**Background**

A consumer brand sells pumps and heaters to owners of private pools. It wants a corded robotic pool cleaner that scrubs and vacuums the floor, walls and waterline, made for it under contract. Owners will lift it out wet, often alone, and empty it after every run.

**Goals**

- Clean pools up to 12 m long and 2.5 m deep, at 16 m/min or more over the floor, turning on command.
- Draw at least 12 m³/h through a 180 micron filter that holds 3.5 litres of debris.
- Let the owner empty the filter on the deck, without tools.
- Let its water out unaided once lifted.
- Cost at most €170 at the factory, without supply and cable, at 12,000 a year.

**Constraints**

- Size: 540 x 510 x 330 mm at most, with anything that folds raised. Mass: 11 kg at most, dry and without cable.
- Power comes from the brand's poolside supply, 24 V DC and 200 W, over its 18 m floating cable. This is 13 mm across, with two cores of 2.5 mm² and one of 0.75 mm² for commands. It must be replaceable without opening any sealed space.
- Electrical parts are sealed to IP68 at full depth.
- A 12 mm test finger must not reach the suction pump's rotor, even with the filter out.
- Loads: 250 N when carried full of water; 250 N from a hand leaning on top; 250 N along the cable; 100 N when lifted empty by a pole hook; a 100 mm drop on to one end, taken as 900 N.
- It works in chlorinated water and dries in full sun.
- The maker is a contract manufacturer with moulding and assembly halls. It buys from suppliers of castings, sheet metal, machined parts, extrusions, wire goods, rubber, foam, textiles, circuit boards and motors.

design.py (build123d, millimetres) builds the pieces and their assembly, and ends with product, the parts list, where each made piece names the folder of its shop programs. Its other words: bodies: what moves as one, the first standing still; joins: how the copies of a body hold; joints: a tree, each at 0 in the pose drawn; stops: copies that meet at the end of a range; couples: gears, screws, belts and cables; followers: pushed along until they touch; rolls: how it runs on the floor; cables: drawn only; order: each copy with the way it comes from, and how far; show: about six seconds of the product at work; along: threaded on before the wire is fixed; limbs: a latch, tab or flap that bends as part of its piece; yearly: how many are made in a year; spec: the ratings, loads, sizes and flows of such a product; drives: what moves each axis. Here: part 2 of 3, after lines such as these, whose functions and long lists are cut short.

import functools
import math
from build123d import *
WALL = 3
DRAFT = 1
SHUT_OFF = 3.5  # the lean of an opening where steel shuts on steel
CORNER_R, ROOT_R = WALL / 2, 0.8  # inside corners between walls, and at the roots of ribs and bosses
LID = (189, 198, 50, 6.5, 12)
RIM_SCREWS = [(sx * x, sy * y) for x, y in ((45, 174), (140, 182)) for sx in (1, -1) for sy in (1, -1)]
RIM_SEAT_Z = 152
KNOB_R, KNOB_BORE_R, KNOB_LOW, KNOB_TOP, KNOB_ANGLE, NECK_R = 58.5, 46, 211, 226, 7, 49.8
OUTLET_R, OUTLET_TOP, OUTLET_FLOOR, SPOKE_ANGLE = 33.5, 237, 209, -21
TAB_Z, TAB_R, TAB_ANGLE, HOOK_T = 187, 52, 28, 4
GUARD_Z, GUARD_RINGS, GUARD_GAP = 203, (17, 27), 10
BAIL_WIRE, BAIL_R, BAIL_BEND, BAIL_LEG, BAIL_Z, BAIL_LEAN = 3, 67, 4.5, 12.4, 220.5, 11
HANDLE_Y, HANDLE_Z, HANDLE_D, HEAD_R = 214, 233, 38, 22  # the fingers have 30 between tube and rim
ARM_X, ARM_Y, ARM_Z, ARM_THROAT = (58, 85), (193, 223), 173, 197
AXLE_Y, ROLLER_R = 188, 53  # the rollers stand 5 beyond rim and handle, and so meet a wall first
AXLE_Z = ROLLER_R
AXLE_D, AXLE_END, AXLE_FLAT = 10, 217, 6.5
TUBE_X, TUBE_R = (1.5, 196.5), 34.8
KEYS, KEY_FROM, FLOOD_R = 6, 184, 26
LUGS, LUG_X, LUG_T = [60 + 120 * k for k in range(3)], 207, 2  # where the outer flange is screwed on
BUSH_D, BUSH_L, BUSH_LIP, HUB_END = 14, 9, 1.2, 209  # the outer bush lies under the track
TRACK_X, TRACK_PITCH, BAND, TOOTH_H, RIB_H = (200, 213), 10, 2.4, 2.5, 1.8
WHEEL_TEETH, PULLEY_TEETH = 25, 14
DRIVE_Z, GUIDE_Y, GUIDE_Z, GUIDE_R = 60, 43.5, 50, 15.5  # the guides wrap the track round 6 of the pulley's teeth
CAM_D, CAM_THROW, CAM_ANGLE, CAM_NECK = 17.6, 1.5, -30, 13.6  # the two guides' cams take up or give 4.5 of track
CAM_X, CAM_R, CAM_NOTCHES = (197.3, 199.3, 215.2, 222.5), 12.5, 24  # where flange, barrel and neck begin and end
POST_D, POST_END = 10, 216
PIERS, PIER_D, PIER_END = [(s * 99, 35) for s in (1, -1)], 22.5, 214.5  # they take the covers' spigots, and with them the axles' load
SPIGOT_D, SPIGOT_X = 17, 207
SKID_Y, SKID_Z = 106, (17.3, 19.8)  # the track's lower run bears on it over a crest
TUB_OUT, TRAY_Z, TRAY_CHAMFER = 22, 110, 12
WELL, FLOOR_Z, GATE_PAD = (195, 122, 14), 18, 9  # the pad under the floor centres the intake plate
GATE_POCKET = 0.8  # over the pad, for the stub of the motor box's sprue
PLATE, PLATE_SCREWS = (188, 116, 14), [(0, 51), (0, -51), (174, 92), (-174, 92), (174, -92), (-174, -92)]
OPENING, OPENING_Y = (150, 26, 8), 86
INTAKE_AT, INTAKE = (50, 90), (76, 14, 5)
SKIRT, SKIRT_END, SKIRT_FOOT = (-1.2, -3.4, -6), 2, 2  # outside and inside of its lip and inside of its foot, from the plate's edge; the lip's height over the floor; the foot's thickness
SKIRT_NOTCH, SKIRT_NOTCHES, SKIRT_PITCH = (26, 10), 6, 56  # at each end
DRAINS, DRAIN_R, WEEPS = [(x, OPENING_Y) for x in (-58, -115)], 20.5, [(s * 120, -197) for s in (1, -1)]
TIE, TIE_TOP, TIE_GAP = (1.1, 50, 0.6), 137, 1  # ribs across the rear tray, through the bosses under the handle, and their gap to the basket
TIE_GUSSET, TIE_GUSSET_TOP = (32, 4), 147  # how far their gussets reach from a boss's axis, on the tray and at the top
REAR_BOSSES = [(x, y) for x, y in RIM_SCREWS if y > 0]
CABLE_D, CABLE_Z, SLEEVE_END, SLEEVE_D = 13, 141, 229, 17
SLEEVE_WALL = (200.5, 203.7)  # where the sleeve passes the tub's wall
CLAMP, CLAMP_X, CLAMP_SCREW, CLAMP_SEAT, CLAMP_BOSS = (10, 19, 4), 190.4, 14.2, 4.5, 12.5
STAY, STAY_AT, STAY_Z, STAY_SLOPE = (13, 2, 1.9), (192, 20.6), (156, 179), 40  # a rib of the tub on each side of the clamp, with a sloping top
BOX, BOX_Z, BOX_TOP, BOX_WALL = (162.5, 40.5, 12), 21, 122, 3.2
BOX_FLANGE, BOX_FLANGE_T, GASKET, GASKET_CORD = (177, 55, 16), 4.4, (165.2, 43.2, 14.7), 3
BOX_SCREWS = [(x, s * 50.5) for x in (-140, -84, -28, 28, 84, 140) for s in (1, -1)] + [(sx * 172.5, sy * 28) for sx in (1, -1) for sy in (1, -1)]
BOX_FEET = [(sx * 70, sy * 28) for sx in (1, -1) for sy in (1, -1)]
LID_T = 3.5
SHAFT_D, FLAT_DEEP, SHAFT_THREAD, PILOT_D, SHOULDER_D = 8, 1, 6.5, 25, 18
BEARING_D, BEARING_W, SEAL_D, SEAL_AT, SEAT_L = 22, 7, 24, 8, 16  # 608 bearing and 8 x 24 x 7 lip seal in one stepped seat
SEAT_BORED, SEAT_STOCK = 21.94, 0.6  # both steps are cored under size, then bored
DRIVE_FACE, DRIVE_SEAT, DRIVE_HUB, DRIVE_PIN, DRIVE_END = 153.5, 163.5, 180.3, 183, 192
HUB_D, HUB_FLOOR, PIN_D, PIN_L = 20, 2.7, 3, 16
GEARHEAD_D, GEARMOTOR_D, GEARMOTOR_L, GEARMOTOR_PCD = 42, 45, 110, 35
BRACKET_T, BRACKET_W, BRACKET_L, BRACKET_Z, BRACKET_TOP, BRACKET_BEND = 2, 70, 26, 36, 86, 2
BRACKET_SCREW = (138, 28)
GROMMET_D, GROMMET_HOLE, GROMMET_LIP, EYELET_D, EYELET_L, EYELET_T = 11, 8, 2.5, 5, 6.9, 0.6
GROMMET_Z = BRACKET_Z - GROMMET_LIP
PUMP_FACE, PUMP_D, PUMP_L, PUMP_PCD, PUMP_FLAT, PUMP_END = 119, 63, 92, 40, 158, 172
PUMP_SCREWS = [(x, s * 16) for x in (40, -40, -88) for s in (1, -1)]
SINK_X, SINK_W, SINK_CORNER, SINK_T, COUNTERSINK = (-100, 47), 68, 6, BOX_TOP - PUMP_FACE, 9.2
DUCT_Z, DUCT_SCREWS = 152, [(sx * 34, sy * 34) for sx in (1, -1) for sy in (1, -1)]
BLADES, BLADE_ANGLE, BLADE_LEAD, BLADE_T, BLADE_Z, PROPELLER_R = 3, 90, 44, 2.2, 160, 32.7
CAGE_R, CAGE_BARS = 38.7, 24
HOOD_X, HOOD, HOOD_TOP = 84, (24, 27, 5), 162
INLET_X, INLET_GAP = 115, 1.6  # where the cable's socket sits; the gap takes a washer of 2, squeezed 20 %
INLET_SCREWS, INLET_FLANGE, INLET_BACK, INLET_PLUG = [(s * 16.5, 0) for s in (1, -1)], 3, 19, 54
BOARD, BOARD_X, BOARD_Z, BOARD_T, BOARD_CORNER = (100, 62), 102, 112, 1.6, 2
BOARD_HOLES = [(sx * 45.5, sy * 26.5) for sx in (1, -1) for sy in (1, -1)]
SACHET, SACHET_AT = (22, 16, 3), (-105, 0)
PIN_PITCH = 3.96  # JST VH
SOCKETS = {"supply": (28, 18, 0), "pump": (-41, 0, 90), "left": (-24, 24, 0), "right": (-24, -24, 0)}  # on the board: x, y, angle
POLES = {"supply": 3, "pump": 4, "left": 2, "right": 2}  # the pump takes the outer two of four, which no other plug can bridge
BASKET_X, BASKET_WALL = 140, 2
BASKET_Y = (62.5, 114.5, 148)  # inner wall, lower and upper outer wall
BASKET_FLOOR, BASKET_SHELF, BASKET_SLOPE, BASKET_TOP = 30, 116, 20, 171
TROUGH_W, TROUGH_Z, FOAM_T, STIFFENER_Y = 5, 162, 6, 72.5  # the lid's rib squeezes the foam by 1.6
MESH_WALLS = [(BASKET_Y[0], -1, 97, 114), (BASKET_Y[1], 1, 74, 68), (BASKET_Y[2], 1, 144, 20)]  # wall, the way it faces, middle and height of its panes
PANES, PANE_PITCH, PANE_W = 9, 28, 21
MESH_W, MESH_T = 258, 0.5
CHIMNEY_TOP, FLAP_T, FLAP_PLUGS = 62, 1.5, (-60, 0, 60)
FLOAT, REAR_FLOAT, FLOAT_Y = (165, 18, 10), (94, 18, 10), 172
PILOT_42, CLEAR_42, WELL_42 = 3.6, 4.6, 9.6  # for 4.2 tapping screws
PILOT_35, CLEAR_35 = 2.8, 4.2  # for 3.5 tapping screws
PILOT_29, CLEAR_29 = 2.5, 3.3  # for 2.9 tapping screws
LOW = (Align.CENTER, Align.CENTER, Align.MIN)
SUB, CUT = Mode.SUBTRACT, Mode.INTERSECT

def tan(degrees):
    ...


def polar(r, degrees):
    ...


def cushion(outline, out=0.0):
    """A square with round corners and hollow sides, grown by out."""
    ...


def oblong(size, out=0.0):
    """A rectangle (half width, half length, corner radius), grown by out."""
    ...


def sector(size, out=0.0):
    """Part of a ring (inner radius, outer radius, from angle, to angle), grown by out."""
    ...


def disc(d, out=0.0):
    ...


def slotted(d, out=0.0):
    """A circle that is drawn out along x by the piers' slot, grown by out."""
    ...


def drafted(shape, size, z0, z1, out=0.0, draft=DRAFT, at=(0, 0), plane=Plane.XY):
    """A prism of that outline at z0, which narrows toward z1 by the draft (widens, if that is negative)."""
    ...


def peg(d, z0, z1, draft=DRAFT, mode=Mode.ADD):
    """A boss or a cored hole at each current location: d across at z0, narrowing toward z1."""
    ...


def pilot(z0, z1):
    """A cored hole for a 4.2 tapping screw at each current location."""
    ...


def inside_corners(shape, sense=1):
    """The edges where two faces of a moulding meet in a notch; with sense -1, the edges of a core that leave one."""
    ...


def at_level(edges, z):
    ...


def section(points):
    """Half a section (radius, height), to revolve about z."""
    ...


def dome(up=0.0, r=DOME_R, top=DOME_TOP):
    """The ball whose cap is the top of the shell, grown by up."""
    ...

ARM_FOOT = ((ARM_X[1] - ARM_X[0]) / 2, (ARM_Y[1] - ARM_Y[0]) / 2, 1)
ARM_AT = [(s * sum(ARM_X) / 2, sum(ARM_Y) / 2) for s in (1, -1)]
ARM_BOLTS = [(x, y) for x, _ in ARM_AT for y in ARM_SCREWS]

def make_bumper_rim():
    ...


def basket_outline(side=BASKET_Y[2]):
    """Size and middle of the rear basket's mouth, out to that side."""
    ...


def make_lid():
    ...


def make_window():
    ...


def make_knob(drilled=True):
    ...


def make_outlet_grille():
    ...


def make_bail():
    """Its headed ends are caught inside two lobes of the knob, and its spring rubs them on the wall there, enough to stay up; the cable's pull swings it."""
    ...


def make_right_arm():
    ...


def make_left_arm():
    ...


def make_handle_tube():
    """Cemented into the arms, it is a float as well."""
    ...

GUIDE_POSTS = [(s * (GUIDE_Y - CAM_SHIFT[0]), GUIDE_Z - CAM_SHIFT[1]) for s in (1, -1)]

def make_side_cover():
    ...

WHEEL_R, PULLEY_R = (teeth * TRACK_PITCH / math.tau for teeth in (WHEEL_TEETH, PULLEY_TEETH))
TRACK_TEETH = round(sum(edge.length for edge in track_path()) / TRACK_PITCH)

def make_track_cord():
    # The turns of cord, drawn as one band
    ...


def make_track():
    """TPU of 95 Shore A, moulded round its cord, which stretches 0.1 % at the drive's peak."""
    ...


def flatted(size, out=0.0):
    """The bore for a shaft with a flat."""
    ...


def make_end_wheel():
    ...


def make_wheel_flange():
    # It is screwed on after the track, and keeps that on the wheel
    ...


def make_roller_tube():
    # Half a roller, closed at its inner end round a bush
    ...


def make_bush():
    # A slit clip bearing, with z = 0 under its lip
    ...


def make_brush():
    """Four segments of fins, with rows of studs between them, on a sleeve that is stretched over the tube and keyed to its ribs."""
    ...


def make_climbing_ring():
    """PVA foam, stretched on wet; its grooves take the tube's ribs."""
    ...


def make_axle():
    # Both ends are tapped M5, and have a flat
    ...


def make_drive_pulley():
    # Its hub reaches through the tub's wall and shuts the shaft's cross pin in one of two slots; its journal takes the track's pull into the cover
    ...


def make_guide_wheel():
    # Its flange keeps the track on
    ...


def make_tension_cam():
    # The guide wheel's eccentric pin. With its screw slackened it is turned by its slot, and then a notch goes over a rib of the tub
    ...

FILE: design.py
# ---- Chassis
def tub_body(inset):
    """The tub's outside, or with inset its room: a tray over the rollers and a well between them."""
    out, knee = TUB_OUT - 1.3 - inset, TRAY_Z + TRAY_CHAMFER + 0.4 * inset
    with BuildPart(mode=Mode.PRIVATE) as part:
        add([drafted(cushion, LID, knee, 195 + inset, out, draft=-DRAFT), drafted(cushion, LID, knee, TRAY_Z + inset, out, draft=45)])
        if inset:
            fillet(at_level(part.edges(), knee), WALL)
            fillet(at_level(part.edges(), TRAY_Z + inset), CORNER_R)
        well = drafted(oblong, WELL, FLOOR_Z + inset, 130, -inset, draft=-0.8)
        add(well.fillet(6 - inset, well.faces().sort_by(Axis.Z)[0].edges()))
        fillet(inside_corners(part), CORNER_R + inset)
    return part.solid()


def tub_notches():
    # Two take the pads under the handle, and so clock the rim; the others pass the skirt's air to the rim's slots
    pads = [drafted(oblong, (ARM_FOOT[0] + 3.4, 12, 1), ARM_Z - 3.8, 200, draft=-4, at=at) for at in ARM_AT]
    return pads + [drafted(oblong, (4, 4, 1), 176, 200, draft=-4, at=(s * x, s * y)) for x, y in ((SLEEVE_WALL[1] - 1, STAY_AT[1] + 11), (0, LID[1] - LID[4] + TUB_OUT - 2)) for s in (1, -1)]


def tie(x, y, out=0.0):
    """A rib from the well to the rear wall, grown by out. It passes under the basket, and rises to that boss in two gussets."""
    low, high = (drafted(oblong, TIE, TRAY_Z, top + out, out, 0.6, at=(x, WELL[1] + TIE[1])) for top in (TIE_TOP, TIE_GUSSET_TOP))
    gussets = high & Solid.make_cone(*(r + out for r in TIE_GUSSET), TIE_GUSSET_TOP + out - TRAY_Z, Plane((x, y, TRAY_Z)))
    return low.split(basket_shelf(out - TIE_GAP), Keep.BOTTOM).fuse(gussets)


def tub_ribs():
    # The ties carry the handle's pull to the well and the rear wall, the stays the cable's pull to the floor and the rim
    x, y = STAY_AT
    slope, within = drafted(oblong, (x - STAY[0] + 1, 2 * y, 1), *STAY_Z, draft=-STAY_SLOPE), tub_body(WALL / 2)
    stays = [drafted(oblong, STAY, FLOOR_Z + WALL - 1, STAY_Z[1], draft=0.52, at=(x, s * y)) - slope for s in (1, -1)]
    return [rib & within for rib in stays + [tie(*at) for at in REAR_BOSSES]]


def make_chassis_tub():
    floor, room, ribs = FLOOR_Z + WALL, tub_body(WALL), tub_ribs()
    with BuildPart() as part:
        add(tub_body(0))
        add(room, mode=SUB)
        add(dome(-WALL), mode=CUT)
        add(tub_notches(), mode=SUB)
        # the floor: two openings, a fence round the motor box, bosses for the intake plate
        with Locations((0, OPENING_Y), (0, -OPENING_Y)):
            add(drafted(oblong, OPENING, FLOOR_Z, floor, draft=0).fuse(drafted(oblong, OPENING, FLOOR_Z, FLOOR_Z + 0.5, 0.5, 45)), mode=SUB)
        add(drafted(oblong, BOX, floor, floor + 5, 2.5) - drafted(oblong, BOX, floor, floor + 5, 0.3, draft=-4))
        peg(GATE_PAD, FLOOR_Z, SKID_Z[0])
        peg(GATE_PAD, floor, floor - GATE_POCKET, 45, SUB)
        with Locations(*BOX_FEET):
            peg(CLEAR_42, FLOOR_Z, floor, 0, SUB)
        with Locations(*PLATE_SCREWS):
            peg(8.8, floor, floor + 12)
            pilot(FLOOR_Z, floor + 12)
        with Locations(*RIM_SCREWS):
            peg(9.4, TRAY_Z + WALL, RIM_SEAT_Z, 0.7)
        with Locations(*WEEPS):  # the lowest place when it hangs from its handle
            peg(6, TRAY_Z, TRAY_Z + WALL, 0, SUB)
        # each side: piers for the cover, posts and ribs for the cams, a skid, and a hole for the pulley's hub
        wall, turns = WELL[0] - 1, (Rot(0, 0, 0), Rot(0, 0, 180))
        sides = [turn * Location(Plane.YZ) for turn in turns]
        piers = [(side * Pos(*at), outline) for side in sides for at, outline in zip(PIERS, (disc, slotted))]
        posts = [side * Pos(*at) for side in sides for at in GUIDE_POSTS]
        add([place * drafted(outline, PIER_D, wall, PIER_END, draft=0.6) for place, outline in piers])
        add([turn * drafted(oblong, (5, 1.1, 0.6), floor - 1, DRIVE_Z, draft=0.6, at=(wall - 5, y + dy)) for turn in turns for y, _ in PIERS for dy in (-7, 7)])
        with Locations(*posts):
            peg(POST_D + 3, wall, CAM_X[0] - 0.3)
            peg(POST_D, CAM_X[0] - 0.3, POST_END, 0.6)
        fillet(inside_corners(part).filter_by_position(Axis.Z, floor - 0.1, TRAY_Z + WALL + 0.1), ROOT_R)
        add([side * drafted(oblong, (SKID_Y, (SKID_Z[1] - SKID_Z[0]) / 2, 1.1), PLATE[0] + 0.5, TRACK_X[1], draft=0.55, at=(0, sum(SKID_Z) / 2)) for side in sides])
        webs = [sides[0] * drafted(oblong, (1.1, (z - SKID_Z[1]) / 2, 0.6), wall - 3, TRACK_X[1] - 1, draft=0.6, at=(y, (z + SKID_Z[1]) / 2 - 1)) - room for y, z in PIERS]
        add([turn * web for turn in turns for web in webs])
        add([place * drafted(outline, SPIGOT_D + 0.35, PIER_END, WELL[0] + 0.5, draft=0.6).fuse(drafted(outline, SPIGOT_D + 1.6, PIER_END, PIER_END - 0.7, draft=45)) for place, outline in piers], mode=SUB)
        with Locations(*[place for place, _ in piers]):
            peg(8.8, wall, SPIGOT_X)
            fillet(inside_corners(part).filter_by(Plane.YZ).filter_by(lambda edge: abs(abs(edge.center().X) - WELL[0] - 0.5) < 0.01), ROOT_R)  # the sockets' floors
            pilot(SPIGOT_X, WELL[0] + 0.5)
        with Locations(*posts):
            pilot(POST_END, WELL[0] + 1)
            add(drafted(oblong, (0.65, 2, 0.6), wall, CAM_X[0] + 1, draft=0.55, at=(0, -CAM_R - 0.7)))
        with Locations(*[side * Pos(0, DRIVE_Z) for side in sides]):
            peg(HUB_D + 1.3, WELL[0] + 3, WELL[0] - 4, 0.6, SUB)
        fillet(inside_corners(part).filter_by(lambda edge: edge.length > SKID_Y and edge.center().Z > FLOOR_Z + 1), ROOT_R)  # the skids' roots
        add(ribs)
        fillet(inside_corners(part).filter_by(lambda edge: any(rib.distance_to(edge @ 0.5) < 0.01 for rib in ribs)), ROOT_R)
        with Locations(*RIM_SCREWS):
            pilot(RIM_SEAT_Z, TRAY_Z + WALL + 2)
        # the cable's sleeve is laid into an open notch
        with BuildSketch(Plane.YZ.offset(SLEEVE_WALL[0] - 3)):
            with Locations((0, CABLE_Z)):
                Circle(SLEEVE_D / 2)
                Trapezoid(SLEEVE_D + 2 * 50 * tan(DRAFT), 50, 90 + DRAFT, align=(Align.CENTER, Align.MIN))
        extrude(amount=10, mode=SUB)
    return part.part


def make_intake_plate():
    # Two nozzles lead up into the baskets, and four spoked ports of 1000 mm2 each drain the tub
    under, basket = FLOOR_Z - WALL, BASKET_FLOOR
    between = sum(x for x, _ in DRAINS) / 2
    with BuildPart() as part:
        add(drafted(oblong, PLATE, FLOOR_Z, under))
        fillet(part.faces().sort_by(Axis.Z)[0].edges(), 0.8)
        for turn in (Rot(0, 0, 0), Rot(0, 0, 180)):
            add(turn * (drafted(oblong, OPENING, FLOOR_Z, basket, -0.3, at=(0, OPENING_Y)) - drafted(oblong, OPENING, FLOOR_Z, basket, -2.3, draft=-0.6, at=(0, OPENING_Y))))
            add([turn * drafted(oblong, (DRAIN_R + 2, OPENING[1] + 4, 1), FLOOR_Z + WALL, basket + 1, draft=-2, at=at) for at in DRAINS], mode=SUB)  # the tub drains through these gaps, from before and behind
            add(turn * drafted(oblong, (1, OPENING[1] - 1.3, 0.6), FLOOR_Z, basket, draft=0.6, at=(between, OPENING_Y)))  # a rib that the basket stands on
            add(turn * drafted(oblong, INTAKE, FLOOR_Z, basket + 12, -0.1, at=INTAKE_AT))
            add(turn * drafted(oblong, INTAKE, under, under - 3, 0.6, draft=12, at=INTAKE_AT))
            add(turn * drafted(oblong, INTAKE, under - 3, basket + 12, -2.3, at=INTAKE_AT), mode=SUB)
            with Locations(*[turn * Pos(*at) for at in DRAINS]):
                peg(5, under, FLOOR_Z, 0, SUB)
                with PolarLocations(0, 6):
                    add(drafted(sector, (5, DRAIN_R + 1.2, 0, 60), under, FLOOR_Z, -1.2, 0), mode=SUB)
        with Locations(*PLATE_SCREWS):
            peg(CLEAR_42, under, FLOOR_Z, 0, SUB)
        with Locations(*BOX_FEET):
            peg(11, under, FLOOR_Z, 0, SUB)
        fillet(inside_corners(part).filter_by(lambda edge: edge.length > 2 * WALL), ROOT_R)
        peg(GATE_PAD + 0.5, FLOOR_Z, SKID_Z[0] - 0.5, mode=SUB)
    return part.part


def make_intake_skirt():
    """Moulded on to the intake plate, it keeps the suction under the floor. Its notches let leaves in, and water when the lip touches."""
    under, (outside, inside, foot) = FLOOR_Z - WALL, SKIRT
    with BuildPart() as part:
        add(drafted(oblong, PLATE, under, SKIRT_END, outside))
        add(drafted(oblong, PLATE, under - SKIRT_FOOT, SKIRT_END, inside, draft=-DRAFT), mode=SUB)
        add(drafted(oblong, PLATE, under, SKIRT_END, foot, draft=-DRAFT), mode=SUB)
        fillet(inside_corners(part), ROOT_R)
        with GridLocations(SKIRT_PITCH, 2 * PLATE[1] + outside + inside, SKIRT_NOTCHES, 2):
            add(drafted(oblong, (SKIRT_NOTCH[0] / 2, 4, 0.6), SKIRT_END, SKIRT_END + SKIRT_NOTCH[1]), mode=SUB)
    return part.part


def make_drain_flap():
    # The pump sucks it shut, and out of the pool the water's weight opens it
    with BuildPart() as part:
        revolve(section([(0, -FLAP_T), (DRAIN_R + 1.5, -FLAP_T), (DRAIN_R + 2.5, -0.8), (DRAIN_R + 2.5, 0), (2.5, 0), (2.5, WALL), (3.3, WALL), (3.3, WALL + 0.6), (1.5, WALL + 4), (0, WALL + 4)]), Axis.Z)
    return part.part


def float_blank(size, draft):
    return drafted(oblong, size, TRAY_Z + WALL, RIM_SEAT_Z - 0.3, draft=draft, at=(0, FLOAT_Y))


def make_float(size=FLOAT, draft=1.5):
    # Closed-cell PE. It stands over the tub's bosses, under the rim
    with BuildPart() as part:
        add(float_blank(size, draft))
        fillet(part.faces().sort_by(Axis.Z)[-1].edges(), 3)
        with Locations(*[(x, y) for x, y in RIM_SCREWS if y > 0 and abs(x) < size[0]]):
            peg(10.4, TRAY_Z + WALL, RIM_SEAT_Z, 1, SUB)
    return part.part


def make_rear_float():
    """Shorter by the air in the handle, so that both rollers carry alike. Two grooves in its underside clear the tub's ties."""
    with BuildPart() as part:
        add(make_float(REAR_FLOAT, SHUT_OFF))
        add([tie(*at, 1.2) for at in REAR_BOSSES], mode=SUB)
    return part.part


def make_cable_sleeve():
    """A grommet in the tub's wall, with a long nose against kinks. It slips over the cable, and the clamp squeezes its tail."""
    outer, tail, bore, r = SLEEVE_WALL[1], CLAMP_X - CLAMP[0] - 1.5, CABLE_D / 2 + 0.2, SLEEVE_D / 2
    with BuildPart() as part:
        revolve(section([(bore, tail), (r, tail), (r, outer), (r + 3, outer), (r + 3, outer + 2.5), (r, outer + 3.5), (bore + 1, SLEEVE_END), (bore, SLEEVE_END)]), Axis.Z)
    return part.part


def make_cable_clamp():
    # One of two halves. Their ridges press the sleeve into the cable's jacket, and they take its pull to the tub's wall
    r = SLEEVE_D / 2 - 0.35
    with BuildPart() as part:
        Cylinder(r + 2.6, 2 * CLAMP[0] + 2, rotation=(0, 90, 0))
        Box(2 * CLAMP[0] + 2, 2 * CLAMP[1] + 2, 6)
        add(drafted(oblong, CLAMP, 0, r + 3), mode=CUT)
        with Locations(Plane.YZ):
            peg(2 * r - 0.9, -CLAMP[0], CLAMP[0], 0, SUB)
            for start, end in ((-10, -7), (-5, -1), (1, 5), (7, 10)):
                peg(2 * r, start, end, 0, SUB)
        with Locations((0, CLAMP_SCREW)):
            peg(7.8, 2, CLAMP_BOSS)
            peg(PILOT_35, 0, CLAMP_BOSS, 0.55, SUB)
        with Locations((0, -CLAMP_SCREW)):
            peg(8.4, 2, CLAMP_SEAT)
            peg(CLEAR_35, 0, CLAMP_SEAT, mode=SUB)
    return part.part


# ---- Filter baskets; the rear one is drawn
def basket_shelf(up):
    """The slope of the rear basket's underside over the tray, raised by up."""
    return Plane((0, BASKET_Y[1], BASKET_SHELF), z_dir=(0, -tan(BASKET_SLOPE), 1)).offset(up)


def basket_body(inset=0.0):
    """A deep part between the rollers, and a wider one that reaches out over the tray."""
    with BuildPart(mode=Mode.PRIVATE) as part:
        for side, floor in ((BASKET_Y[2], TRAY_Z - 20), (BASKET_Y[1], BASKET_FLOOR + inset)):
            size, at = basket_outline(side)
            add(drafted(oblong, size, BASKET_TOP, floor, -inset, at=at))
            if side == BASKET_Y[2]:
                split(bisect_by=basket_shelf(inset))
    return part.solid()


def basket_walls():
    """The three mesh walls: a plane on each, whose z points out of the basket, and the height of its panes."""
    return [(Plane((0, y - side * (BASKET_TOP - z) * tan(DRAFT), z), (-side, 0, 0), (0, side, -tan(DRAFT))), height) for y, side, z, height in MESH_WALLS]


def make_filter_basket():
    floor = BASKET_FLOOR
    size, at = basket_outline()
    with BuildPart() as part:
        add(basket_body())
        # a trough for the seal, on a lip whose ends are the grips
        add(drafted(oblong, (size[0] + 14, size[1] + TROUGH_W + 1.7, 6), TROUGH_Z, TROUGH_Z - BASKET_WALL, draft=2, at=at))
        add(drafted(oblong, size, TROUGH_Z, BASKET_TOP, TROUGH_W + 1.6, at=at))
        add(drafted(oblong, size, TROUGH_Z, BASKET_TOP, TROUGH_W, -DRAFT, at) - drafted(oblong, size, TROUGH_Z, BASKET_TOP, at=at), mode=SUB)
        add(basket_body(BASKET_WALL), mode=SUB)
        # a rib behind each bar of the tall wall
        depth = (STIFFENER_Y - BASKET_Y[0]) / 2
        with GridLocations(PANE_PITCH, 0, PANES - 1, 1):
            add(drafted(oblong, (0.65, depth, 0.6), TROUGH_Z, floor + 1, draft=-0.52, at=(0, STIFFENER_Y - depth - 1.2)) & basket_body(1))
        for plane, height in basket_walls():
            with Locations(plane):
                with GridLocations(PANE_PITCH, 0, PANES, 1):
                    add(drafted(oblong, (PANE_W / 2, height / 2, 2), 0.5, -BASKET_WALL - 0.5, draft=3), mode=SUB)
        # the chimney over the intake's nozzle
        add(drafted(oblong, INTAKE, floor + 1, CHIMNEY_TOP, 2, at=INTAKE_AT))
        add(drafted(oblong, INTAKE, floor, CHIMNEY_TOP - BASKET_WALL, 0, at=INTAKE_AT), mode=SUB)
        add(drafted(oblong, (INTAKE[0] - 2, 8, 3), CHIMNEY_TOP - BASKET_WALL, CHIMNEY_TOP, draft=0, at=(INTAKE_AT[0], INTAKE_AT[1] + 4.5)), mode=SUB)
        with Locations(*[(INTAKE_AT[0] + x, INTAKE_AT[1] - 9) for x in FLAP_PLUGS]):
            peg(4, CHIMNEY_TOP - BASKET_WALL, CHIMNEY_TOP, 0, SUB)
    return part.part


SEAL_EDGES = (TROUGH_W + 0.2, -0.2)  # outside and inside, from the basket's wall


def make_basket_seal():
    # Soft filter foam, pressed into the trough; it takes up 1 mm either way between lid and basket
    size, _ = basket_outline()
    with BuildPart() as part:
        with BuildSketch():
            add(oblong(size, SEAL_EDGES[0]))
            add(oblong(size, SEAL_EDGES[1]), mode=SUB)
        extrude(amount=FOAM_T)
    return part.part


def mesh_size(k):
    return MESH_W, basket_walls()[k][1] + 10


def make_mesh(k):
    # Woven PP monofilament with openings of 180 micron, drawn without its weave
    with BuildPart() as part:
        with BuildSketch():
            RectangleRounded(*mesh_size(k), 3)
        extrude(amount=MESH_T)
    return part.part


def make_inner_mesh():
    return make_mesh(0)


def make_lower_mesh():
    return make_mesh(1)


def make_upper_mesh():
    return make_mesh(2)


def make_intake_flap():
    # The inflow lifts it, and when the pump stops it keeps the dirt in
    with BuildPart() as part:
        with BuildSketch():
            RectangleRounded(2 * INTAKE[0] + 1, 2 * INTAKE[1] + 1, 5)
        extrude(amount=FLAP_T)
        plug = revolve(section([(0, 0), (2, 0), (2, -BASKET_WALL), (2.7, -BASKET_WALL), (2.7, -BASKET_WALL - 0.6), (1.2, -BASKET_WALL - 4), (0, -BASKET_WALL - 4)]), Axis.Z, mode=Mode.PRIVATE)
        with Locations(*[(x, -9) for x in FLAP_PLUGS]):
            add(plug)
    return part.part


# ---- Motor unit
def shaft_seat(start, stock):
    """At each current location: a boss that holds the bearing and the lip seal, each on its shoulder."""
    peg(SEAL_D + 6.6, start - 1, start + SEAT_L)
    peg(SEAT_BORED - stock, start, start + SEAL_AT, 0, SUB)
    peg(SEAL_D - stock, start + SEAL_AT, start + SEAT_L, 0, SUB)
    for d, end in ((BEARING_D, SEAL_AT), (SEAL_D, SEAT_L)):
        peg(d + 1, start + end, start + end - 0.8, 35, SUB)
    peg(SHOULDER_D, start, start - 5, 0, SUB)


def box_room():
    room = drafted(oblong, BOX, BOX_Z + BOX_WALL, BOX_TOP, 0.05 - BOX_WALL, draft=-DRAFT)
    return room.fillet(1.5, room.faces().sort_by(Axis.Z)[0].edges())


def make_motor_box(stock=0):
    floor = BOX_Z + BOX_WALL
    with BuildPart() as part:
        add(drafted(oblong, BOX, BOX_Z, BOX_TOP - 1, draft=-DRAFT))
        fillet(part.faces().sort_by(Axis.Z)[0].edges(), 4)
        add(drafted(oblong, BOX_FLANGE, BOX_TOP, BOX_TOP - BOX_FLANGE_T))
        with Locations(Plane.YZ * Pos(0, DRIVE_Z), Rot(0, 0, 180) * Location(Plane.YZ) * Pos(0, DRIVE_Z)):
            shaft_seat(DRIVE_SEAT, stock)
        add(box_room(), mode=SUB)
        chamfer(part.faces().sort_by(Axis.Z)[-1].inner_wires()[0].edges(), 0.5)  # clears the root of the cover's lip
        fillet(at_level(inside_corners(part), BOX_TOP - BOX_FLANGE_T), CORNER_R)
        fillet(inside_corners(part).filter_by(GeomType.ELLIPSE), ROOT_R)  # round the seats' bosses
        add(drafted(oblong, GASKET, BOX_TOP, BOX_TOP - 2.3, 2, draft=2) - drafted(oblong, GASKET, BOX_TOP, BOX_TOP - 2.3, -2, draft=-2), mode=SUB)
        fillet(at_level(inside_corners(part), BOX_TOP - 2.3), 0.5)
        with Locations(*BOX_SCREWS):
            peg(8.6, BOX_TOP - BOX_FLANGE_T, BOX_TOP - 15.5)
            pilot(BOX_TOP, BOX_TOP - 13.5)
        add(drafted(oblong, SACHET, floor, floor + 7, 1.9, at=SACHET_AT) - drafted(oblong, SACHET, floor, floor + 7, -0.1, draft=-0.6, at=SACHET_AT))  # holds the desiccant
        with Locations(*BOX_FEET):  # blind from below, so that the box stays tight
            peg(9, floor, BOX_Z + 14)
            pilot(BOX_Z, BOX_Z + 11.5)
        with Locations(*[(sx * BRACKET_SCREW[0], sy * BRACKET_SCREW[1]) for sx in (1, -1) for sy in (1, -1)]):
            peg(9.4, floor, GROMMET_Z)
            peg(PILOT_35, GROMMET_Z, floor - 0.3, 0.55, SUB)
        fillet(at_level(inside_corners(part), floor) + at_level(inside_corners(part), BOX_TOP - BOX_FLANGE_T), ROOT_R)
    return part.part


def hood_room():
    room = drafted(oblong, HOOD, BOX_TOP, HOOD_TOP - BOX_WALL, LID_T * tan(DRAFT) - BOX_WALL, at=(HOOD_X, 0))
    return room.fillet(1.5, room.faces().sort_by(Axis.Z)[-1].edges())


def make_box_cover(stock=0):
    top = BOX_TOP + LID_T
    with BuildPart() as part:
        add(drafted(oblong, BOX_FLANGE, BOX_TOP, top))
        add(drafted(oblong, BOX, BOX_TOP, BOX_TOP - 3, -1.8, draft=8) - drafted(oblong, BOX, BOX_TOP, BOX_TOP - 3, -4, draft=-1))  # locating lip
        for x in (-140, -105, -70):
            add(drafted(oblong, (1.1, BOX[1], 0.7), top, top + 7, at=(x, 0)))
        # the hood where the cable comes in
        hood = drafted(oblong, HOOD, top, HOOD_TOP, at=(HOOD_X, 0))
        add(hood.fillet(4, hood.faces().sort_by(Axis.Z)[-1].edges()))
        fillet(inside_corners(part), ROOT_R)
        shaft_seat(top, stock)
        fillet(at_level(inside_corners(part), top).filter_by(GeomType.CIRCLE).sort_by(SortBy.RADIUS)[-1], ROOT_R)
        wall = HOOD_X + HOOD[0] - 1
        land = Face(Wire.make_polygon([(x, -HOOD[1] + 4, z) for x, z in ((wall - 1, top), (BOX_FLANGE[0] - 0.1, top), (wall - 1, top + 0.7))]))
        add(Solid.extrude(land, (0, 2 * HOOD[1] - 8, 0)))  # draft for the slide that forms the seat
        with Locations(Plane.YZ * Pos(0, CABLE_Z)):  # the socket's seat, and two blind bosses for its flange
            peg(26.4, wall, INLET_X - INLET_GAP)
            with Locations(*INLET_SCREWS):
                peg(7.2, wall, INLET_X)
                peg(PILOT_29, INLET_X, wall, 0.55, SUB)
            peg(20.2, INLET_X, wall - 4, 0.6, SUB)
        add(hood_room(), mode=SUB)
        with Locations(*BOX_SCREWS):
            peg(CLEAR_42, BOX_TOP, top, -1, SUB)
        with Locations(*DUCT_SCREWS):
            peg(9.4, top, DUCT_Z)
            pilot(DUCT_Z, top)
        with Locations(*PUMP_SCREWS):
            peg(9, top, BOX_TOP + 14)
            pilot(BOX_TOP, BOX_TOP + 11.5)
        with Locations(*[(BOARD_X + x, y) for x, y in BOARD_HOLES]):
            peg(6.8, BOX_TOP, BOARD_Z)
            peg(PILOT_29, BOARD_Z, BOX_TOP, 0.55, SUB)
    return part.part


def make_box_gasket():
    with BuildPart() as part:
        with BuildSketch(Plane.YZ):
            with Locations((GASKET[1], 0)):
                Circle(GASKET_CORD / 2)
        sweep(path=oblong(GASKET).outer_wire())
    return part.part


GEARMOTOR_HOLES = [polar(GEARMOTOR_PCD / 2, 45 + 90 * k) for k in range(4)]


def make_motor_bracket():
    """A torque arm on two grommets: the box's bearing and the pulley's journal alone place the shaft. Its z = 0 is the gearmotor's face, its y is up."""
    t, r, foot = BRACKET_T, BRACKET_BEND, BRACKET_Z - DRIVE_Z
    with BuildPart() as part:
        with BuildSketch(Plane.YZ) as profile:
            Polygon((BRACKET_TOP - DRIVE_Z, t), (foot, t), (foot, t - BRACKET_L), (foot + t, t - BRACKET_L), (foot + t, 0), (BRACKET_TOP - DRIVE_Z, 0), align=None)
            fillet(profile.vertices().sort_by_distance((foot + t, 0, 0))[0], r)
            fillet(profile.vertices().sort_by_distance((foot, t, 0))[0], r + t)
        extrude(amount=BRACKET_W / 2, both=True)
        fillet(part.edges().filter_by(Axis.Z).group_by(Axis.Y)[-1] + part.edges().filter_by(Axis.Y).group_by(Axis.Z)[0], 4)
        peg(PILOT_D + 0.2, 0, t, 0, SUB)
        with Locations(*GEARMOTOR_HOLES):
            peg(4.5, 0, t, 0, SUB)
        with Locations(*[Location((s * BRACKET_SCREW[1], foot, BRACKET_SCREW[0] - DRIVE_FACE), (-90, 0, 0)) for s in (1, -1)]):
            peg(GROMMET_HOLE, 0, t, 0, SUB)
    return part.part


PUMP_HOLES = [polar(PUMP_PCD / 2, 45 + 90 * k) for k in range(4)]

def make_motor_plate():
    """It carries the pump motor, and spreads its heat over the cover, which the water cools. Both faces are laid in thermal paste."""
    with BuildPart() as part:
        with BuildSketch():
            with Locations((sum(SINK_X) / 2, 0)):
                RectangleRounded(SINK_X[1] - SINK_X[0], SINK_W, SINK_CORNER)
            Circle(PILOT_D / 2 + 0.1, mode=SUB)
            with Locations(*PUMP_SCREWS):
                Circle(CLEAR_42 / 2, mode=SUB)
        extrude(amount=SINK_T)
        with Locations(*[(x, y, SINK_T) for x, y in PUMP_HOLES]):
            CounterSinkHole(2.25, COUNTERSINK / 2, counter_sink_angle=90)
    return part.part


def blade_section(angle, r0, r1, high, floor=None):
    """An upright rectangle on the blades' helix, at an angle from the leading edge. If it reaches down to a floor, its foot spreads outward and away from the blade's middle."""
    z = BLADE_Z + angle / 360 * BLADE_LEAD
    out = (z + high - floor) * tan(SHUT_OFF) if floor else 0
    aside = out * (1 - 2 * angle / BLADE_ANGLE)
    return Wire.make_polygon([(r0, aside, floor or z), (r1 + out, aside, floor or z), (r1, 0, z + high), (r0, 0, z + high)]).rotate(Axis.Z, -angle)


def blade_ramps(past=2):
    """What lies under the middle of each blade, and a little past its edges."""
    ramp = Solid.make_loft([blade_section((BLADE_ANGLE + 2 * past) * k / 6 - past, 5.5, PROPELLER_R + 4, BLADE_T / 2, PUMP_FLAT - 1) for k in range(7)])
    return [Rot(0, 0, 360 / BLADES * k) * ramp for k in range(BLADES)]


def make_propeller():
    """Turning anticlockwise from above, it drives the water up."""
    top = PUMP_END + HUB_FLOOR
    with BuildPart() as part:
        peg(14.6, PUMP_FLAT, top, 0.6)
        add(blade_ramps(), mode=SUB)
        add([ramp & Solid.make_cone(7.1, 7.3, top - PUMP_FLAT, Plane.XY.offset(PUMP_FLAT)) for ramp in blade_ramps()])  # under the blades the hub is drafted the other way
        blade = Solid.make_loft([blade_section(BLADE_ANGLE * k / 6, 6.3, PROPELLER_R, BLADE_T) for k in range(7)])
        with PolarLocations(0, BLADES):
            add(blade)
        add(drafted(flatted, SHAFT_D, PUMP_FLAT, PUMP_END, 0.17, 0.55), mode=SUB)
        peg(4.4, PUMP_END, top, 0, SUB)
    return part.part


def make_pump_duct():
    with BuildPart() as part:
        for x, y in DUCT_SCREWS:
            with BuildSketch(Plane.XY.offset(DUCT_Z)):
                SlotCenterPoint((0.85 * x, 0.85 * y), (x, y), 14)
            extrude(amount=WALL)
        revolve(section([(0, DUCT_Z), (OUTLET_R + 7, DUCT_Z), (OUTLET_R + 7, DUCT_Z + WALL), (OUTLET_R + 4.5, DUCT_Z + WALL), (OUTLET_R + 3.4, DUCT_Z + 6), (OUTLET_R + 2.9, GUARD_Z - 0.6), (OUTLET_R + 2.3, GUARD_Z), (0, GUARD_Z)]), Axis.Z)
        revolve(section([(0, DUCT_Z), (OUTLET_R + 3.2, DUCT_Z), (OUTLET_R + 1.2, DUCT_Z + 2), (OUTLET_R + 0.5, DUCT_Z + 5), (OUTLET_R, GUARD_Z), (0, GUARD_Z)]), Axis.Z, mode=SUB)
        with Locations(*DUCT_SCREWS):
            peg(CLEAR_42, DUCT_Z, DUCT_Z + WALL, 0, SUB)
        with PolarLocations(CAGE_R, CAGE_BARS):  # bars 8 apart keep fingers out of the inlet
            add(drafted(oblong, (1.6, 1.2, 0.9), DUCT_Z, BOX_TOP + LID_T + 1, draft=0.6))
    return part.part


def make_pump_guard():
    # Rings and spokes over the propeller. Its skirt carries the tabs that the knob locks under
    top = GUARD_Z + WALL
    with BuildPart() as part:
        for k in range(4):
            add(drafted(sector, (OUTLET_R + 4, TAB_R, 90 * k - TAB_ANGLE / 2, 90 * k + TAB_ANGLE / 2), TAB_Z, TAB_Z + WALL, draft=0))
        with BuildSketch(Plane.XZ):
            Polygon((OUTLET_R + 4, TAB_Z + 1), (TAB_R - 2, TAB_Z + 1), (TAB_R - 2, TAB_Z + WALL), (OUTLET_R + 4, TAB_Z + 10), align=None)
        gusset = extrude(amount=1, both=True, mode=Mode.PRIVATE)
        with PolarLocations(0, 4):
            add(gusset)
        revolve(section([(OUTLET_R - 0.5, GUARD_Z), (OUTLET_R + 3.05, GUARD_Z), (OUTLET_R + 3.25, TAB_Z + 0.5), (OUTLET_R + 3.75, TAB_Z), (OUTLET_R + 6, TAB_Z), (OUTLET_R + 5.7, top), (OUTLET_R - 0.5, top)]), Axis.Z)
        with BuildSketch(Plane.XY.offset(GUARD_Z)):
            for r in GUARD_RINGS[::-1]:
                Circle(r + 1.2)
                Circle(r - 1.2, mode=SUB)
            with PolarLocations((OUTLET_R + 6) / 2, 8):
                Rectangle(OUTLET_R - 5, 2.4)
            Circle(7)
            with Locations(Rot(0, 0, -45) * Pos(OUTLET_R, 0)):  # one cell is rectangular
                Rectangle(OUTLET_R - GUARD_RINGS[0] + 1.2, GUARD_GAP + 4.8, align=(Align.MAX, Align.CENTER))
                Rectangle(OUTLET_R - GUARD_RINGS[0] - 1.2, GUARD_GAP, align=(Align.MAX, Align.CENTER), mode=SUB)
        extrude(amount=WALL)
    return part.part


SEAL_RING = (OUTLET_R + 6, OUTLET_R, 4.5)  # outside and inside radius, free thickness


def make_outlet_seal():
    # Closed-cell EPDM. Squeezed by a third, it seals the outlet and holds the bayonet
    with BuildPart() as part:
        with BuildSketch():
            Circle(SEAL_RING[0])
            Circle(SEAL_RING[1], mode=SUB)
        extrude(amount=SEAL_RING[2])
    return part.part


def socket_pins(pins):
    return [((k - (pins - 1) / 2) * PIN_PITCH, 0) for k in range(pins)]


def make_control_board():
    with BuildPart() as part:
        with BuildSketch():
            RectangleRounded(*BOARD, BOARD_CORNER)
            with Locations(*BOARD_HOLES):
                Circle(1.6, mode=SUB)
            for name, (x, y, angle) in SOCKETS.items():
                pins = socket_pins(POLES[name])
                with Locations(Location((x, y), angle)):
                    with Locations(*pins):
                        Circle(0.85, mode=SUB)
                    with Locations((pins[0][0] - 1.5, 3.4)):  # the header's peg
                        Circle(0.7, mode=SUB)
        extrude(amount=BOARD_T)
    return part.part


COLLAR_D, COLLAR_L, BAND_L, EYE_AT = 21, 11, 21, 12.5
LINK_R, LINK_WIRE = 11.5, 1.6
HOOK_R, HOOK_L, HOOK_WIRE = (5, 7.5), 40, 4


def make_cable_collar():
    """In the pool the snap hook on its eye is clipped to the bail, which then tows the cable."""
    with BuildPart() as part:
        r, bore = COLLAR_D / 2, CABLE_D / 2 + 0.35
        revolve(section([(bore + 0.1, -COLLAR_L / 2), (r - 1.2, -COLLAR_L / 2), (r - 0.1, -3), (r, -1.5), (r, 1.5), (r - 0.1, 3), (r - 1.2, COLLAR_L / 2), (bore + 0.1, COLLAR_L / 2), (bore, 0)]), Axis.Z)
        with BuildSketch():
            SlotCenterPoint((EYE_AT - 1, 0), (EYE_AT, 0), 7)
            Circle(r - 1, mode=SUB)
            with Locations((EYE_AT, 0)):
                Circle(1.5, mode=SUB)
        extrude(amount=1.5, both=True)
    return part.part


# ---- Bought pieces
def make_cable_band():
    with BuildPart() as part:
        with BuildSketch():
            Circle(CABLE_D / 2 + 1.2)
            Circle(CABLE_D / 2, mode=SUB)
        extrude(amount=BAND_L / 2, both=True)
    return part.part


def make_split_ring():
    with BuildPart() as part:
        Torus(LINK_R, LINK_WIRE / 2)
    return part.part


def make_snap_hook():
    # DIN 5299 C, about the middle of its small end; its gate is drawn shut
    small, large = HOOK_R
    span = HOOK_L - HOOK_WIRE - small - large
    a, b = (Vector(*polar(r, math.degrees(math.acos((small - large) / span)))) for r in HOOK_R)
    b += Vector(span, 0)
    with BuildPart() as part:
        with BuildLine() as path:
            ThreePointArc(a, (-small, 0), (a.X, -a.Y))
            Line((a.X, -a.Y), (b.X, -b.Y))
            ThreePointArc((b.X, -b.Y), (span + large, 0), b)
            gate = Line(b, a)
        with BuildSketch(Plane(a, z_dir=a - b)):
            Circle(HOOK_WIRE / 2)
        sweep(path=path.wire())
        with Locations(Plane(gate @ 0.05, z_dir=a - b)):
            peg(HOOK_WIRE + 0.8, 0, 0.75 * gate.length, 0)
    return part.part


def make_grommet():
    r, top = GROMMET_D / 2, 2 * GROMMET_LIP + BRACKET_T
    with BuildPart() as part:
        revolve(section([(EYELET_D / 2 - 0.07, 0), (r - 0.6, 0), (r, 0.8), (r, GROMMET_LIP), (GROMMET_HOLE / 2, GROMMET_LIP), (GROMMET_HOLE / 2, top - GROMMET_LIP), (r, top - GROMMET_LIP), (r, top - 0.8), (r - 0.6, top), (EYELET_D / 2 - 0.07, top)]), Axis.Z)
    return part.part


def make_eyelet():
    """The screw is drawn up on it, and leaves the grommet its give."""
    with BuildPart() as part:
        peg(EYELET_D, 0, EYELET_L, 0)
        peg(GROMMET_D - 1, EYELET_L, EYELET_L + EYELET_T, 0)
        peg(3.8, 0, EYELET_L + EYELET_T, 0, SUB)
    return part.part


def cross_recess(top, span, deep):
    with Locations((0, 0, top - deep)):
        Box(span, span / 5, deep, align=LOW, mode=SUB)
        Box(span / 5, span, deep, align=LOW, mode=SUB)


def make_tapping_screw(d, length):
    head, high = 1.9 * d / 2, 0.83 * d
    with BuildPart() as part:
        revolve(section([(0, -length), (0.1 * d, -length), (d / 2, 0.8 * d - length), (d / 2, 0), (head, 0), (head, 0.58 * high), (0.65 * head, high), (0, high)]), Axis.Z)
        cross_recess(high, d, high / 2)
    return part.part


def make_pan_screw(length):
    """ISO 7045 M4."""
    with BuildPart() as part:
        revolve(section([(0, -length), (1.55, -length), (2, 0.48 - length), (2, 0), (4, 0), (4, 1.39), (2.45, 3.1), (0, 3.1)]), Axis.Z)
        cross_recess(3.1, 4, 1.6)
    return part.part


def make_axle_screw():
    """ISO 7380 M5 x 12."""
    with BuildPart() as part:
        revolve(section([(0, -12), (1.9, -12), (2.5, -11.4), (2.5, 0), (4.75, 0), (4.75, 0.41), (4.3, 1.1), (1.9, 2.75), (0, 2.75)]), Axis.Z)
        with BuildSketch(Plane.XY.offset(2.75)):
            RegularPolygon(1.5, 6, major_radius=False)
        extrude(amount=-1.6, mode=SUB)
    return part.part


def make_countersunk_screw():
    """ISO 10642 M4 x 10."""
    with BuildPart() as part:
        revolve(section([(0, -10), (1.6, -10), (2, -9.6), (2, -2.48), (4.48, 0), (0, 0)]), Axis.Z)
        with BuildSketch():
            RegularPolygon(1.25, 6, major_radius=False)
        extrude(amount=-1.5, mode=SUB)
    return part.part


def make_drive_pin():
    """ISO 2338 3 m6 x 16. It slips in by hand, and the pulley's hub keeps it there."""
    with BuildPart() as part:
        peg(PIN_D, 0, PIN_L, 0)
        chamfer(part.edges().filter_by(GeomType.CIRCLE), 0.3)
    return part.part


def make_inlet_seal():
    with BuildPart() as part:
        with BuildSketch():
            Circle(12)
            Circle(10, mode=SUB)
        extrude(amount=2)
    return part.part


def make_ring(bore, outside):
    """A ring of the 608 bearing."""
    with BuildPart() as part:
        with BuildSketch():
            Circle(outside / 2)
            Circle(bore / 2, mode=SUB)
        extrude(amount=BEARING_W)
    return part.part


def make_lip_seal():
    """8 x 24 x 7, twin lip; its open side faces the water."""
    with BuildPart() as part:
        r, lip = SEAL_D / 2 + 0.12, SHAFT_D / 2 - 0.1
        revolve(section([(lip + 0.1, 0), (r - 0.5, 0), (r, 0.5), (r, 7), (r - 1.8, 7), (r - 1.8, 2), (lip + 2.6, 2), (lip + 2.6, 6), (lip + 0.8, 6), (lip, 5), (lip + 0.9, 2), (lip + 0.1, 1)]), Axis.Z)
    return part.part


def terminals(x, z):
    """At the current location: the brush holder's block on a motor's can, with two tabs that point along y."""
    with Locations((x, 0, z)):
        Box(9, 8, 12)
        with Locations(*[(math.copysign(1.5, x), 6, s * 3) for s in (1, -1)]):
            Box(0.8, 6, 2.8)


def make_gearmotor():
    """A 42 mm planetary gearhead, with its usual pilot of 25 and 4 x M4 on 35, and a brushed motor; z = 0 is its face, y is up."""
    with BuildPart() as part:
        r, head = GEARMOTOR_D / 2, GEARHEAD_D / 2
        revolve(section([(0, -GEARMOTOR_L), (8, -GEARMOTOR_L), (8, 3 - GEARMOTOR_L), (r - 2, 3 - GEARMOTOR_L), (r, 4.5 - GEARMOTOR_L), (r, -42), (head, -42), (head, -0.5), (head - 0.5, 0), (PILOT_D / 2, 0), (PILOT_D / 2, 1.6), (PILOT_D / 2 - 0.4, 2),
                         (SHAFT_D / 2 + 0.05, 2), (SHAFT_D / 2 + 0.05, -20.1), (0, -20.1)]), Axis.Z)
        with Locations(*GEARMOTOR_HOLES):
            peg(4, 0, -9, 0, SUB)
        terminals(r + 2.5, 12 - GEARMOTOR_L)
    return part.part


def make_shaft(end, flat=None, pin=None):
    """A motor's stainless output, ordered to length, with an M4 hole in its end and a flat or a cross hole."""
    with BuildPart() as part:
        peg(SHAFT_D, -20, end, 0)
        chamfer(part.edges().sort_by(Axis.Z)[-1], 0.5)
        if flat:
            with Locations((SHAFT_D / 2 - FLAT_DEEP, 0, flat)):
                Box(3, SHAFT_D, end - flat, align=(Align.MIN, Align.CENTER, Align.MIN), mode=SUB)
        if pin:
            with Locations((0, 0, pin)):
                with Locations(Rot(0, 90, 0), Rot(0, -90, 0)):  # countersunk, to spare the seal's lip
                    peg(PIN_D + 0.05, 0, SHAFT_D, 0, SUB)
                    peg(PIN_D + 1, SHAFT_D / 2, SHAFT_D / 2 - 0.8, 45, SUB)
        peg(4, end, end - SHAFT_THREAD, 0, SUB)
    return part.part


def make_pump_motor():
    """A 63 mm brushed motor, with its usual pilot of 25 and 4 x M4 on 40; z = 0 is its face."""
    with BuildPart() as part:
        r = PUMP_D / 2
        revolve(section([(0, -PUMP_L), (12, -PUMP_L), (12, 3 - PUMP_L), (r - 2, 3 - PUMP_L), (r, 5 - PUMP_L), (r, 0), (PILOT_D / 2, 0), (PILOT_D / 2, 2.1), (PILOT_D / 2 - 0.4, 2.5), (0, 2.5)]), Axis.Z)
        with Locations(*PUMP_HOLES):
            peg(4, 0, -9, 0, SUB)
        peg(SHAFT_D + 0.1, 6, -20.1, 0, SUB)
        with Locations(Location((0, 0, 14 - PUMP_L), (90, 0, 0))):
            terminals(r + 3, 0)
    return part.part


INLET_PINS = [(3.6 * (k - 1), 0) for k in range(3)]


def make_inlet_socket():
    """Potted, with a flange for two screws, a keyed mouth and an M22 x 1 thread; z = 0 is under the flange."""
    with BuildPart() as part:
        with BuildSketch():
            RectangleRounded(41, 26, 8)
            with Locations(*INLET_SCREWS):
                Circle(CLEAR_29 / 2, mode=SUB)
        extrude(amount=INLET_FLANGE)
        peg(22, INLET_FLANGE, 14, 0)
        peg(19.6, 0, 5 - INLET_BACK, 0)
        peg(16, 14, 4, 0, SUB)
        with Locations((0, 8, 4)):
            Box(2.2, 2.4, 10, align=LOW, mode=SUB)  # keyway
        with Locations(*INLET_PINS):
            peg(2.8, 5 - INLET_BACK, -INLET_BACK, 0)
    return part.part


def make_cable_plug():
    # Its fluted union nut is turned by hand, and draws it on to an O-ring in the socket; drawn as one
    with BuildPart() as part:
        revolve(section([(0, 4), (7.95, 4), (7.95, 14.5), (11, 14.5), (11, 5), (13, 5), (13, 19), (11.5, 19), (11.5, 44), (9, INLET_PLUG), (CABLE_D / 2, INLET_PLUG), (CABLE_D / 2, 34), (0, 34)]), Axis.Z)
        with PolarLocations(13.6, 16):
            peg(2.6, 5, 19, 0, SUB)
    return part.part


def make_socket(pins):
    """JST VH header with its shroud; z = 0 is on the board."""
    with BuildPart() as part:
        Box(pins * PIN_PITCH + 1.9, 9.7, 9.7, align=LOW)
        with Locations((0, 0, 2.5)):
            Box(pins * PIN_PITCH + 0.1, 7.7, 8, align=LOW, mode=SUB)
            with Locations((0, 4, 0)):
                Box(2.2, 2, 8, align=LOW, mode=SUB)  # keyway
        with Locations(*socket_pins(pins)):
            peg(1.6, 0, -3.7, 0)
    return part.part


PLUG_TOP = 16.5


def make_plug(pins):
    with BuildPart() as part:
        with Locations((0, 0, 2.5)):
            Box(pins * PIN_PITCH + 0.15, 7.75, PLUG_TOP - 2.5, align=LOW)
            with Locations((0, 4, 0)):
                Box(2, 1.6, PLUG_TOP - 2.5, align=LOW)
    return part.part


def make_desiccant():
    with BuildPart() as part:
        Box(2 * SACHET[0], 2 * SACHET[1], 8, align=LOW)
        fillet(part.edges(), 3)
    return part.part


# ---- Where the pieces stand
SIDES = {"right": Rot(0, 0, 0), "left": Rot(0, 0, 180)}  # the left side is the right one, turned about the pump's axis
HALVES = list(SIDES.values())


def across(y, z, x=0.0, turn=0.0):
    """A piece's z points to the right, its y up."""
    return Location(Plane.YZ) * Location((y, z, x), (0, 0, turn))


def down(x, y, z):
    """A screw that is driven from below."""
    return Location((x, y, z), (180, 0, 0))


KNOB = Rot(0, 0, KNOB_ANGLE)
INLET = across(0, CABLE_Z, INLET_X)
CLAMP_HALVES = [Location((CLAMP_X, 0, CABLE_Z), (angle, 0, 0)) for angle in (0, 180)]
DRIVE_TURN = 90 + 180 / PULLEY_TEETH * (TRACK_TEETH % 2)  # the pulley's pockets meet the track's teeth
BOARD_PLACE = down(BOARD_X, 0, BOARD_Z)
WHEEL_TURN = -90 - math.degrees(AXLE_Y % TRACK_PITCH / WHEEL_R)  # a pocket under each of the track's teeth
ROLLERS = [(side, s) for side in SIDES for s in (1, -1)]


def roller(side, s):
    return SIDES[side] * across(s * AXLE_Y, AXLE_Z, 0, -90 + s * (WHEEL_TURN + 90))


def socket_place(name):
    x, y, angle = SOCKETS[name]
    return BOARD_PLACE * Location((x, y, BOARD_T), (0, 0, angle))


CABLE_WAY = [(246, -8, 139), (267, -26, 128), (297, -59, 100), (325, -105, 68), (350, -158, 42), (371, -200, 24)]
COLLAR_AT, COLLAR_WAY = Vector(401, -247, COLLAR_D / 2), Vector(0.52, -0.85, 0).normalized()
EYE_TURN, HOOK_LEAN = 107, 40
COLLAR = Location(Plane(COLLAR_AT, (0, 0, 1), COLLAR_WAY)) * Rot(0, 0, -EYE_TURN)
LINK = COLLAR * Pos(EYE_AT, 0) * Rot(0, 0, EYE_TURN - 90) * Location((LINK_R, 0, 0), (90, 0, 0))
SNAP_HOOK = LINK * Rot(0, 0, 90) * Location((LINK_R + 1.4, 0, 0), (-HOOK_LEAN, 0, 0))

if __name__ == "__main__":
    screw_13, screw_16, screw_22 = (make_tapping_screw(4.2, length) for length in (13, 16, 22))
    small_screw, medium_screw = make_tapping_screw(2.9, 9.5), make_tapping_screw(3.5, 16)
    pan_screw, sunk_screw, axle_screw, drive_pin = make_pan_screw(8), make_countersunk_screw(), make_axle_screw(), make_drive_pin()
    window, cover, track, wheel, tube, bush, brush = make_window(), make_side_cover(), make_track(), make_end_wheel(), make_roller_tube(), make_bush(), make_brush()
    ring, axle, pulley, guide, basket, basket_seal = make_climbing_ring(), make_axle(), make_drive_pulley(), make_guide_wheel(), make_filter_basket(), make_basket_seal()
    cord, flange, cam, clamp, grommet, eyelet = make_track_cord(), make_wheel_flange(), make_tension_cam(), make_cable_clamp(), make_grommet(), make_eyelet()
    meshes, intake_flap, drain_flap, band = [make_inner_mesh(), make_lower_mesh(), make_upper_mesh()], make_intake_flap(), make_drain_flap(), make_cable_band()
    gearmotor, output, bracket = make_gearmotor(), make_shaft(DRIVE_END - DRIVE_FACE, pin=DRIVE_PIN - DRIVE_FACE), make_motor_bracket()
    inner_ring, outer_ring, seal, socket, plug = make_ring(SHAFT_D, 12.5), make_ring(12.6, BEARING_D), make_lip_seal(), make_socket(POLES["right"]), make_plug(POLES["right"])
    drives = [side * across(0, DRIVE_Z, DRIVE_FACE) for side in HALVES]
    seats = [side * across(0, DRIVE_Z, DRIVE_SEAT) for side in HALVES] + [Pos(0, 0, BOX_TOP + LID_T)]
    mounts = [side * Pos(BRACKET_SCREW[0], s * BRACKET_SCREW[1], GROMMET_Z) for side in HALVES for s in (1, -1)]
    assembly = Compound(children=[
        Location() * make_chassis_tub(),  # Chassis tub-1
        Location() * make_bumper_rim(),  # Bumper rim-1
        Location() * make_lid(),  # Lid-1
        *[half * window for half in HALVES],  # Window
        KNOB * make_knob(),  # Knob-1
        KNOB * make_outlet_grille(),  # Outlet grille-1
        Pos(0, 0, OUTLET_FLOOR - SEAL_RING[2]) * make_outlet_seal(),  # Outlet seal-1
        KNOB * Location((0, 0, BAIL_Z), (-BAIL_LEAN, 0, 0)) * make_bail(),  # Bail-1
        Location() * make_right_arm(),  # Right arm-1
        Location() * make_left_arm(),  # Left arm-1
        across(HANDLE_Y, HANDLE_Z) * make_handle_tube(),  # Handle tube-1
        *[down(x, y, ARM_Z - 3.5) * screw_22 for x, y in ARM_BOLTS],  # Handle screw
        *[Pos(x, y, RIM_SEAT_Z + WALL) * screw_16 for x, y in RIM_SCREWS],  # Rim screw
        HALVES[1] * make_float(),  # Float-1
        Location() * make_rear_float(),  # Rear float-1
        *[side * cover for side in HALVES],  # Side cover
        *[side * across(y, z, SPIGOT_X + 2.5) * screw_13 for side in HALVES for y, z in PIERS],  # Cover screw
        *[side * across(0, 0, TRACK_X[0]) * track for side in HALVES],  # Track
        *[side * across(0, 0, TRACK_X[0]) * cord for side in HALVES],  # Track cord
        *[side * across(0, DRIVE_Z, 0, DRIVE_TURN) * pulley for side in HALVES],  # Drive pulley
        *[side * across(*at, 0, turn) * cam for side in HALVES for at, turn in zip(GUIDE_POSTS, (CAM_ANGLE, 180 - CAM_ANGLE))],  # Tension cam
        *[side * across(*at, POST_END + 2.5) * screw_16 for side in HALVES for at in GUIDE_POSTS],  # Cam screw
        *[SIDES[side] * across(s * GUIDE_Y, GUIDE_Z) * guide for side, s in ROLLERS],  # Guide wheel
        *[roller(*at) * wheel for at in ROLLERS],  # End wheel
        *[roller(*at) * flange for at in ROLLERS],  # Wheel flange
        *[roller(*at) * Pos(*polar(FLOOD_R, angle), LUG_X + LUG_T) * small_screw for at in ROLLERS for angle in LUGS],  # Flange screw
        *[roller(*at) * tube for at in ROLLERS],  # Roller tube
        *[roller(*at) * brush for at in ROLLERS],  # Brush
        *[roller(*at) * ring for at in ROLLERS],  # Climbing ring
        *[roller(*at) * end * bush for at in ROLLERS for end in (down(0, 0, TUBE_X[0]), Pos(0, 0, HUB_END))],  # Bush
        *[half * across(AXLE_Y, AXLE_Z) * axle for half in HALVES],  # Axle
        *[roller(*at) * Pos(0, 0, AXLE_END + WALL) * axle_screw for at in ROLLERS],  # Axle screw
        Location() * make_intake_plate(),  # Intake plate-1
        Location() * make_intake_skirt(),  # Intake skirt-1
        *[down(x, y, FLOOR_Z - WALL) * screw_16 for x, y in PLATE_SCREWS],  # Plate screw
        *[half * Pos(*at, FLOOR_Z - WALL) * drain_flap for half in HALVES for at in DRAINS],  # Drain flap
        *[half * basket for half in HALVES],  # Filter basket
        *[half * Pos(*basket_outline()[1], TROUGH_Z) * basket_seal for half in HALVES],  # Basket seal
        *[half * Location(basket_walls()[0][0]) * meshes[0] for half in HALVES],  # Inner mesh
        *[half * Location(basket_walls()[1][0]) * meshes[1] for half in HALVES],  # Lower mesh
        *[half * Location(basket_walls()[2][0]) * meshes[2] for half in HALVES],  # Upper mesh
        *[half * Pos(*INTAKE_AT, CHIMNEY_TOP) * intake_flap for half in HALVES],  # Intake flap
        Location() * make_motor_box(),  # Motor box-1
        *[down(x, y, FLOOR_Z) * screw_13 for x, y in BOX_FEET],  # Foot screw
        Pos(0, 0, BOX_TOP - 2.3 + GASKET_CORD / 2) * make_box_gasket(),  # Box gasket-1
        Location() * make_box_cover(),  # Box cover-1
        *[Pos(x, y, BOX_TOP + LID_T) * screw_16 for x, y in BOX_SCREWS],  # Box screw
        *[place * gearmotor for place in drives],  # Gearmotor
        *[place * Rot(0, 0, DRIVE_TURN) * output for place in drives],  # Gearmotor output
        *[side * across(0, DRIVE_Z, DRIVE_PIN, DRIVE_TURN) * Location((-PIN_L / 2, 0, 0), (0, 90, 0)) * drive_pin for side in HALVES],  # Drive pin
        *[place * bracket for place in drives],  # Motor bracket
        *[place * Pos(x, y, BRACKET_T) * pan_screw for place in drives for x, y in GEARMOTOR_HOLES],  # Motor screw
        *[place * grommet for place in mounts],  # Grommet
        *[place * eyelet for place in mounts],  # Eyelet
        *[place * Pos(0, 0, EYELET_L + EYELET_T) * medium_screw for place in mounts],  # Bracket screw
        *[place * outer_ring for place in seats],  # Bearing outer ring
        *[place * inner_ring for place in seats],  # Bearing inner ring
        *[place * Pos(0, 0, SEAL_AT) * seal for place in seats],  # Lip seal
        *[place * pan_screw for place in [side * across(0, DRIVE_Z, DRIVE_END + HUB_FLOOR) for side in HALVES] + [Pos(0, 0, PUMP_END + HUB_FLOOR)]],  # Shaft screw
        Pos(0, 0, PUMP_FACE) * make_pump_motor(),  # Pump motor-1
        Pos(0, 0, PUMP_FACE) * make_shaft(PUMP_END - PUMP_FACE, flat=PUMP_FLAT - PUMP_FACE - 1),  # Pump rotor-1
        Pos(0, 0, PUMP_FACE) * make_motor_plate(),  # Motor plate-1
        *[Pos(x, y, BOX_TOP - COUNTERSINK / 2 + 4.48) * sunk_screw for x, y in PUMP_HOLES],  # Face screw
        *[down(x, y, PUMP_FACE) * screw_13 for x, y in PUMP_SCREWS],  # Pump screw
        Location() * make_propeller(),  # Propeller-1
        Location() * make_pump_duct(),  # Pump duct-1
        *[Pos(x, y, DUCT_Z + WALL) * screw_16 for x, y in DUCT_SCREWS],  # Duct screw
        Location() * make_pump_guard(),  # Pump guard-1
        BOARD_PLACE * make_control_board(),  # Control board-1
        *[BOARD_PLACE * Pos(x, y, BOARD_T) * small_screw for x, y in BOARD_HOLES],  # Board screw
        socket_place("supply") * make_socket(POLES["supply"]),  # Supply socket-1
        socket_place("supply") * make_plug(POLES["supply"]),  # Supply plug-1
        socket_place("pump") * make_socket(POLES["pump"]),  # Pump socket-1
        socket_place("pump") * make_plug(POLES["pump"]),  # Pump plug-1
        *[socket_place(name) * socket for name in SIDES],  # Motor socket
        *[socket_place(name) * plug for name in SIDES],  # Motor plug
        Pos(*SACHET_AT, BOX_Z + BOX_WALL) * make_desiccant(),  # Desiccant bag-1
        INLET * make_inlet_socket(),  # Inlet socket-1
        INLET * Pos(0, 0, -INLET_GAP) * make_inlet_seal(),  # Inlet seal-1
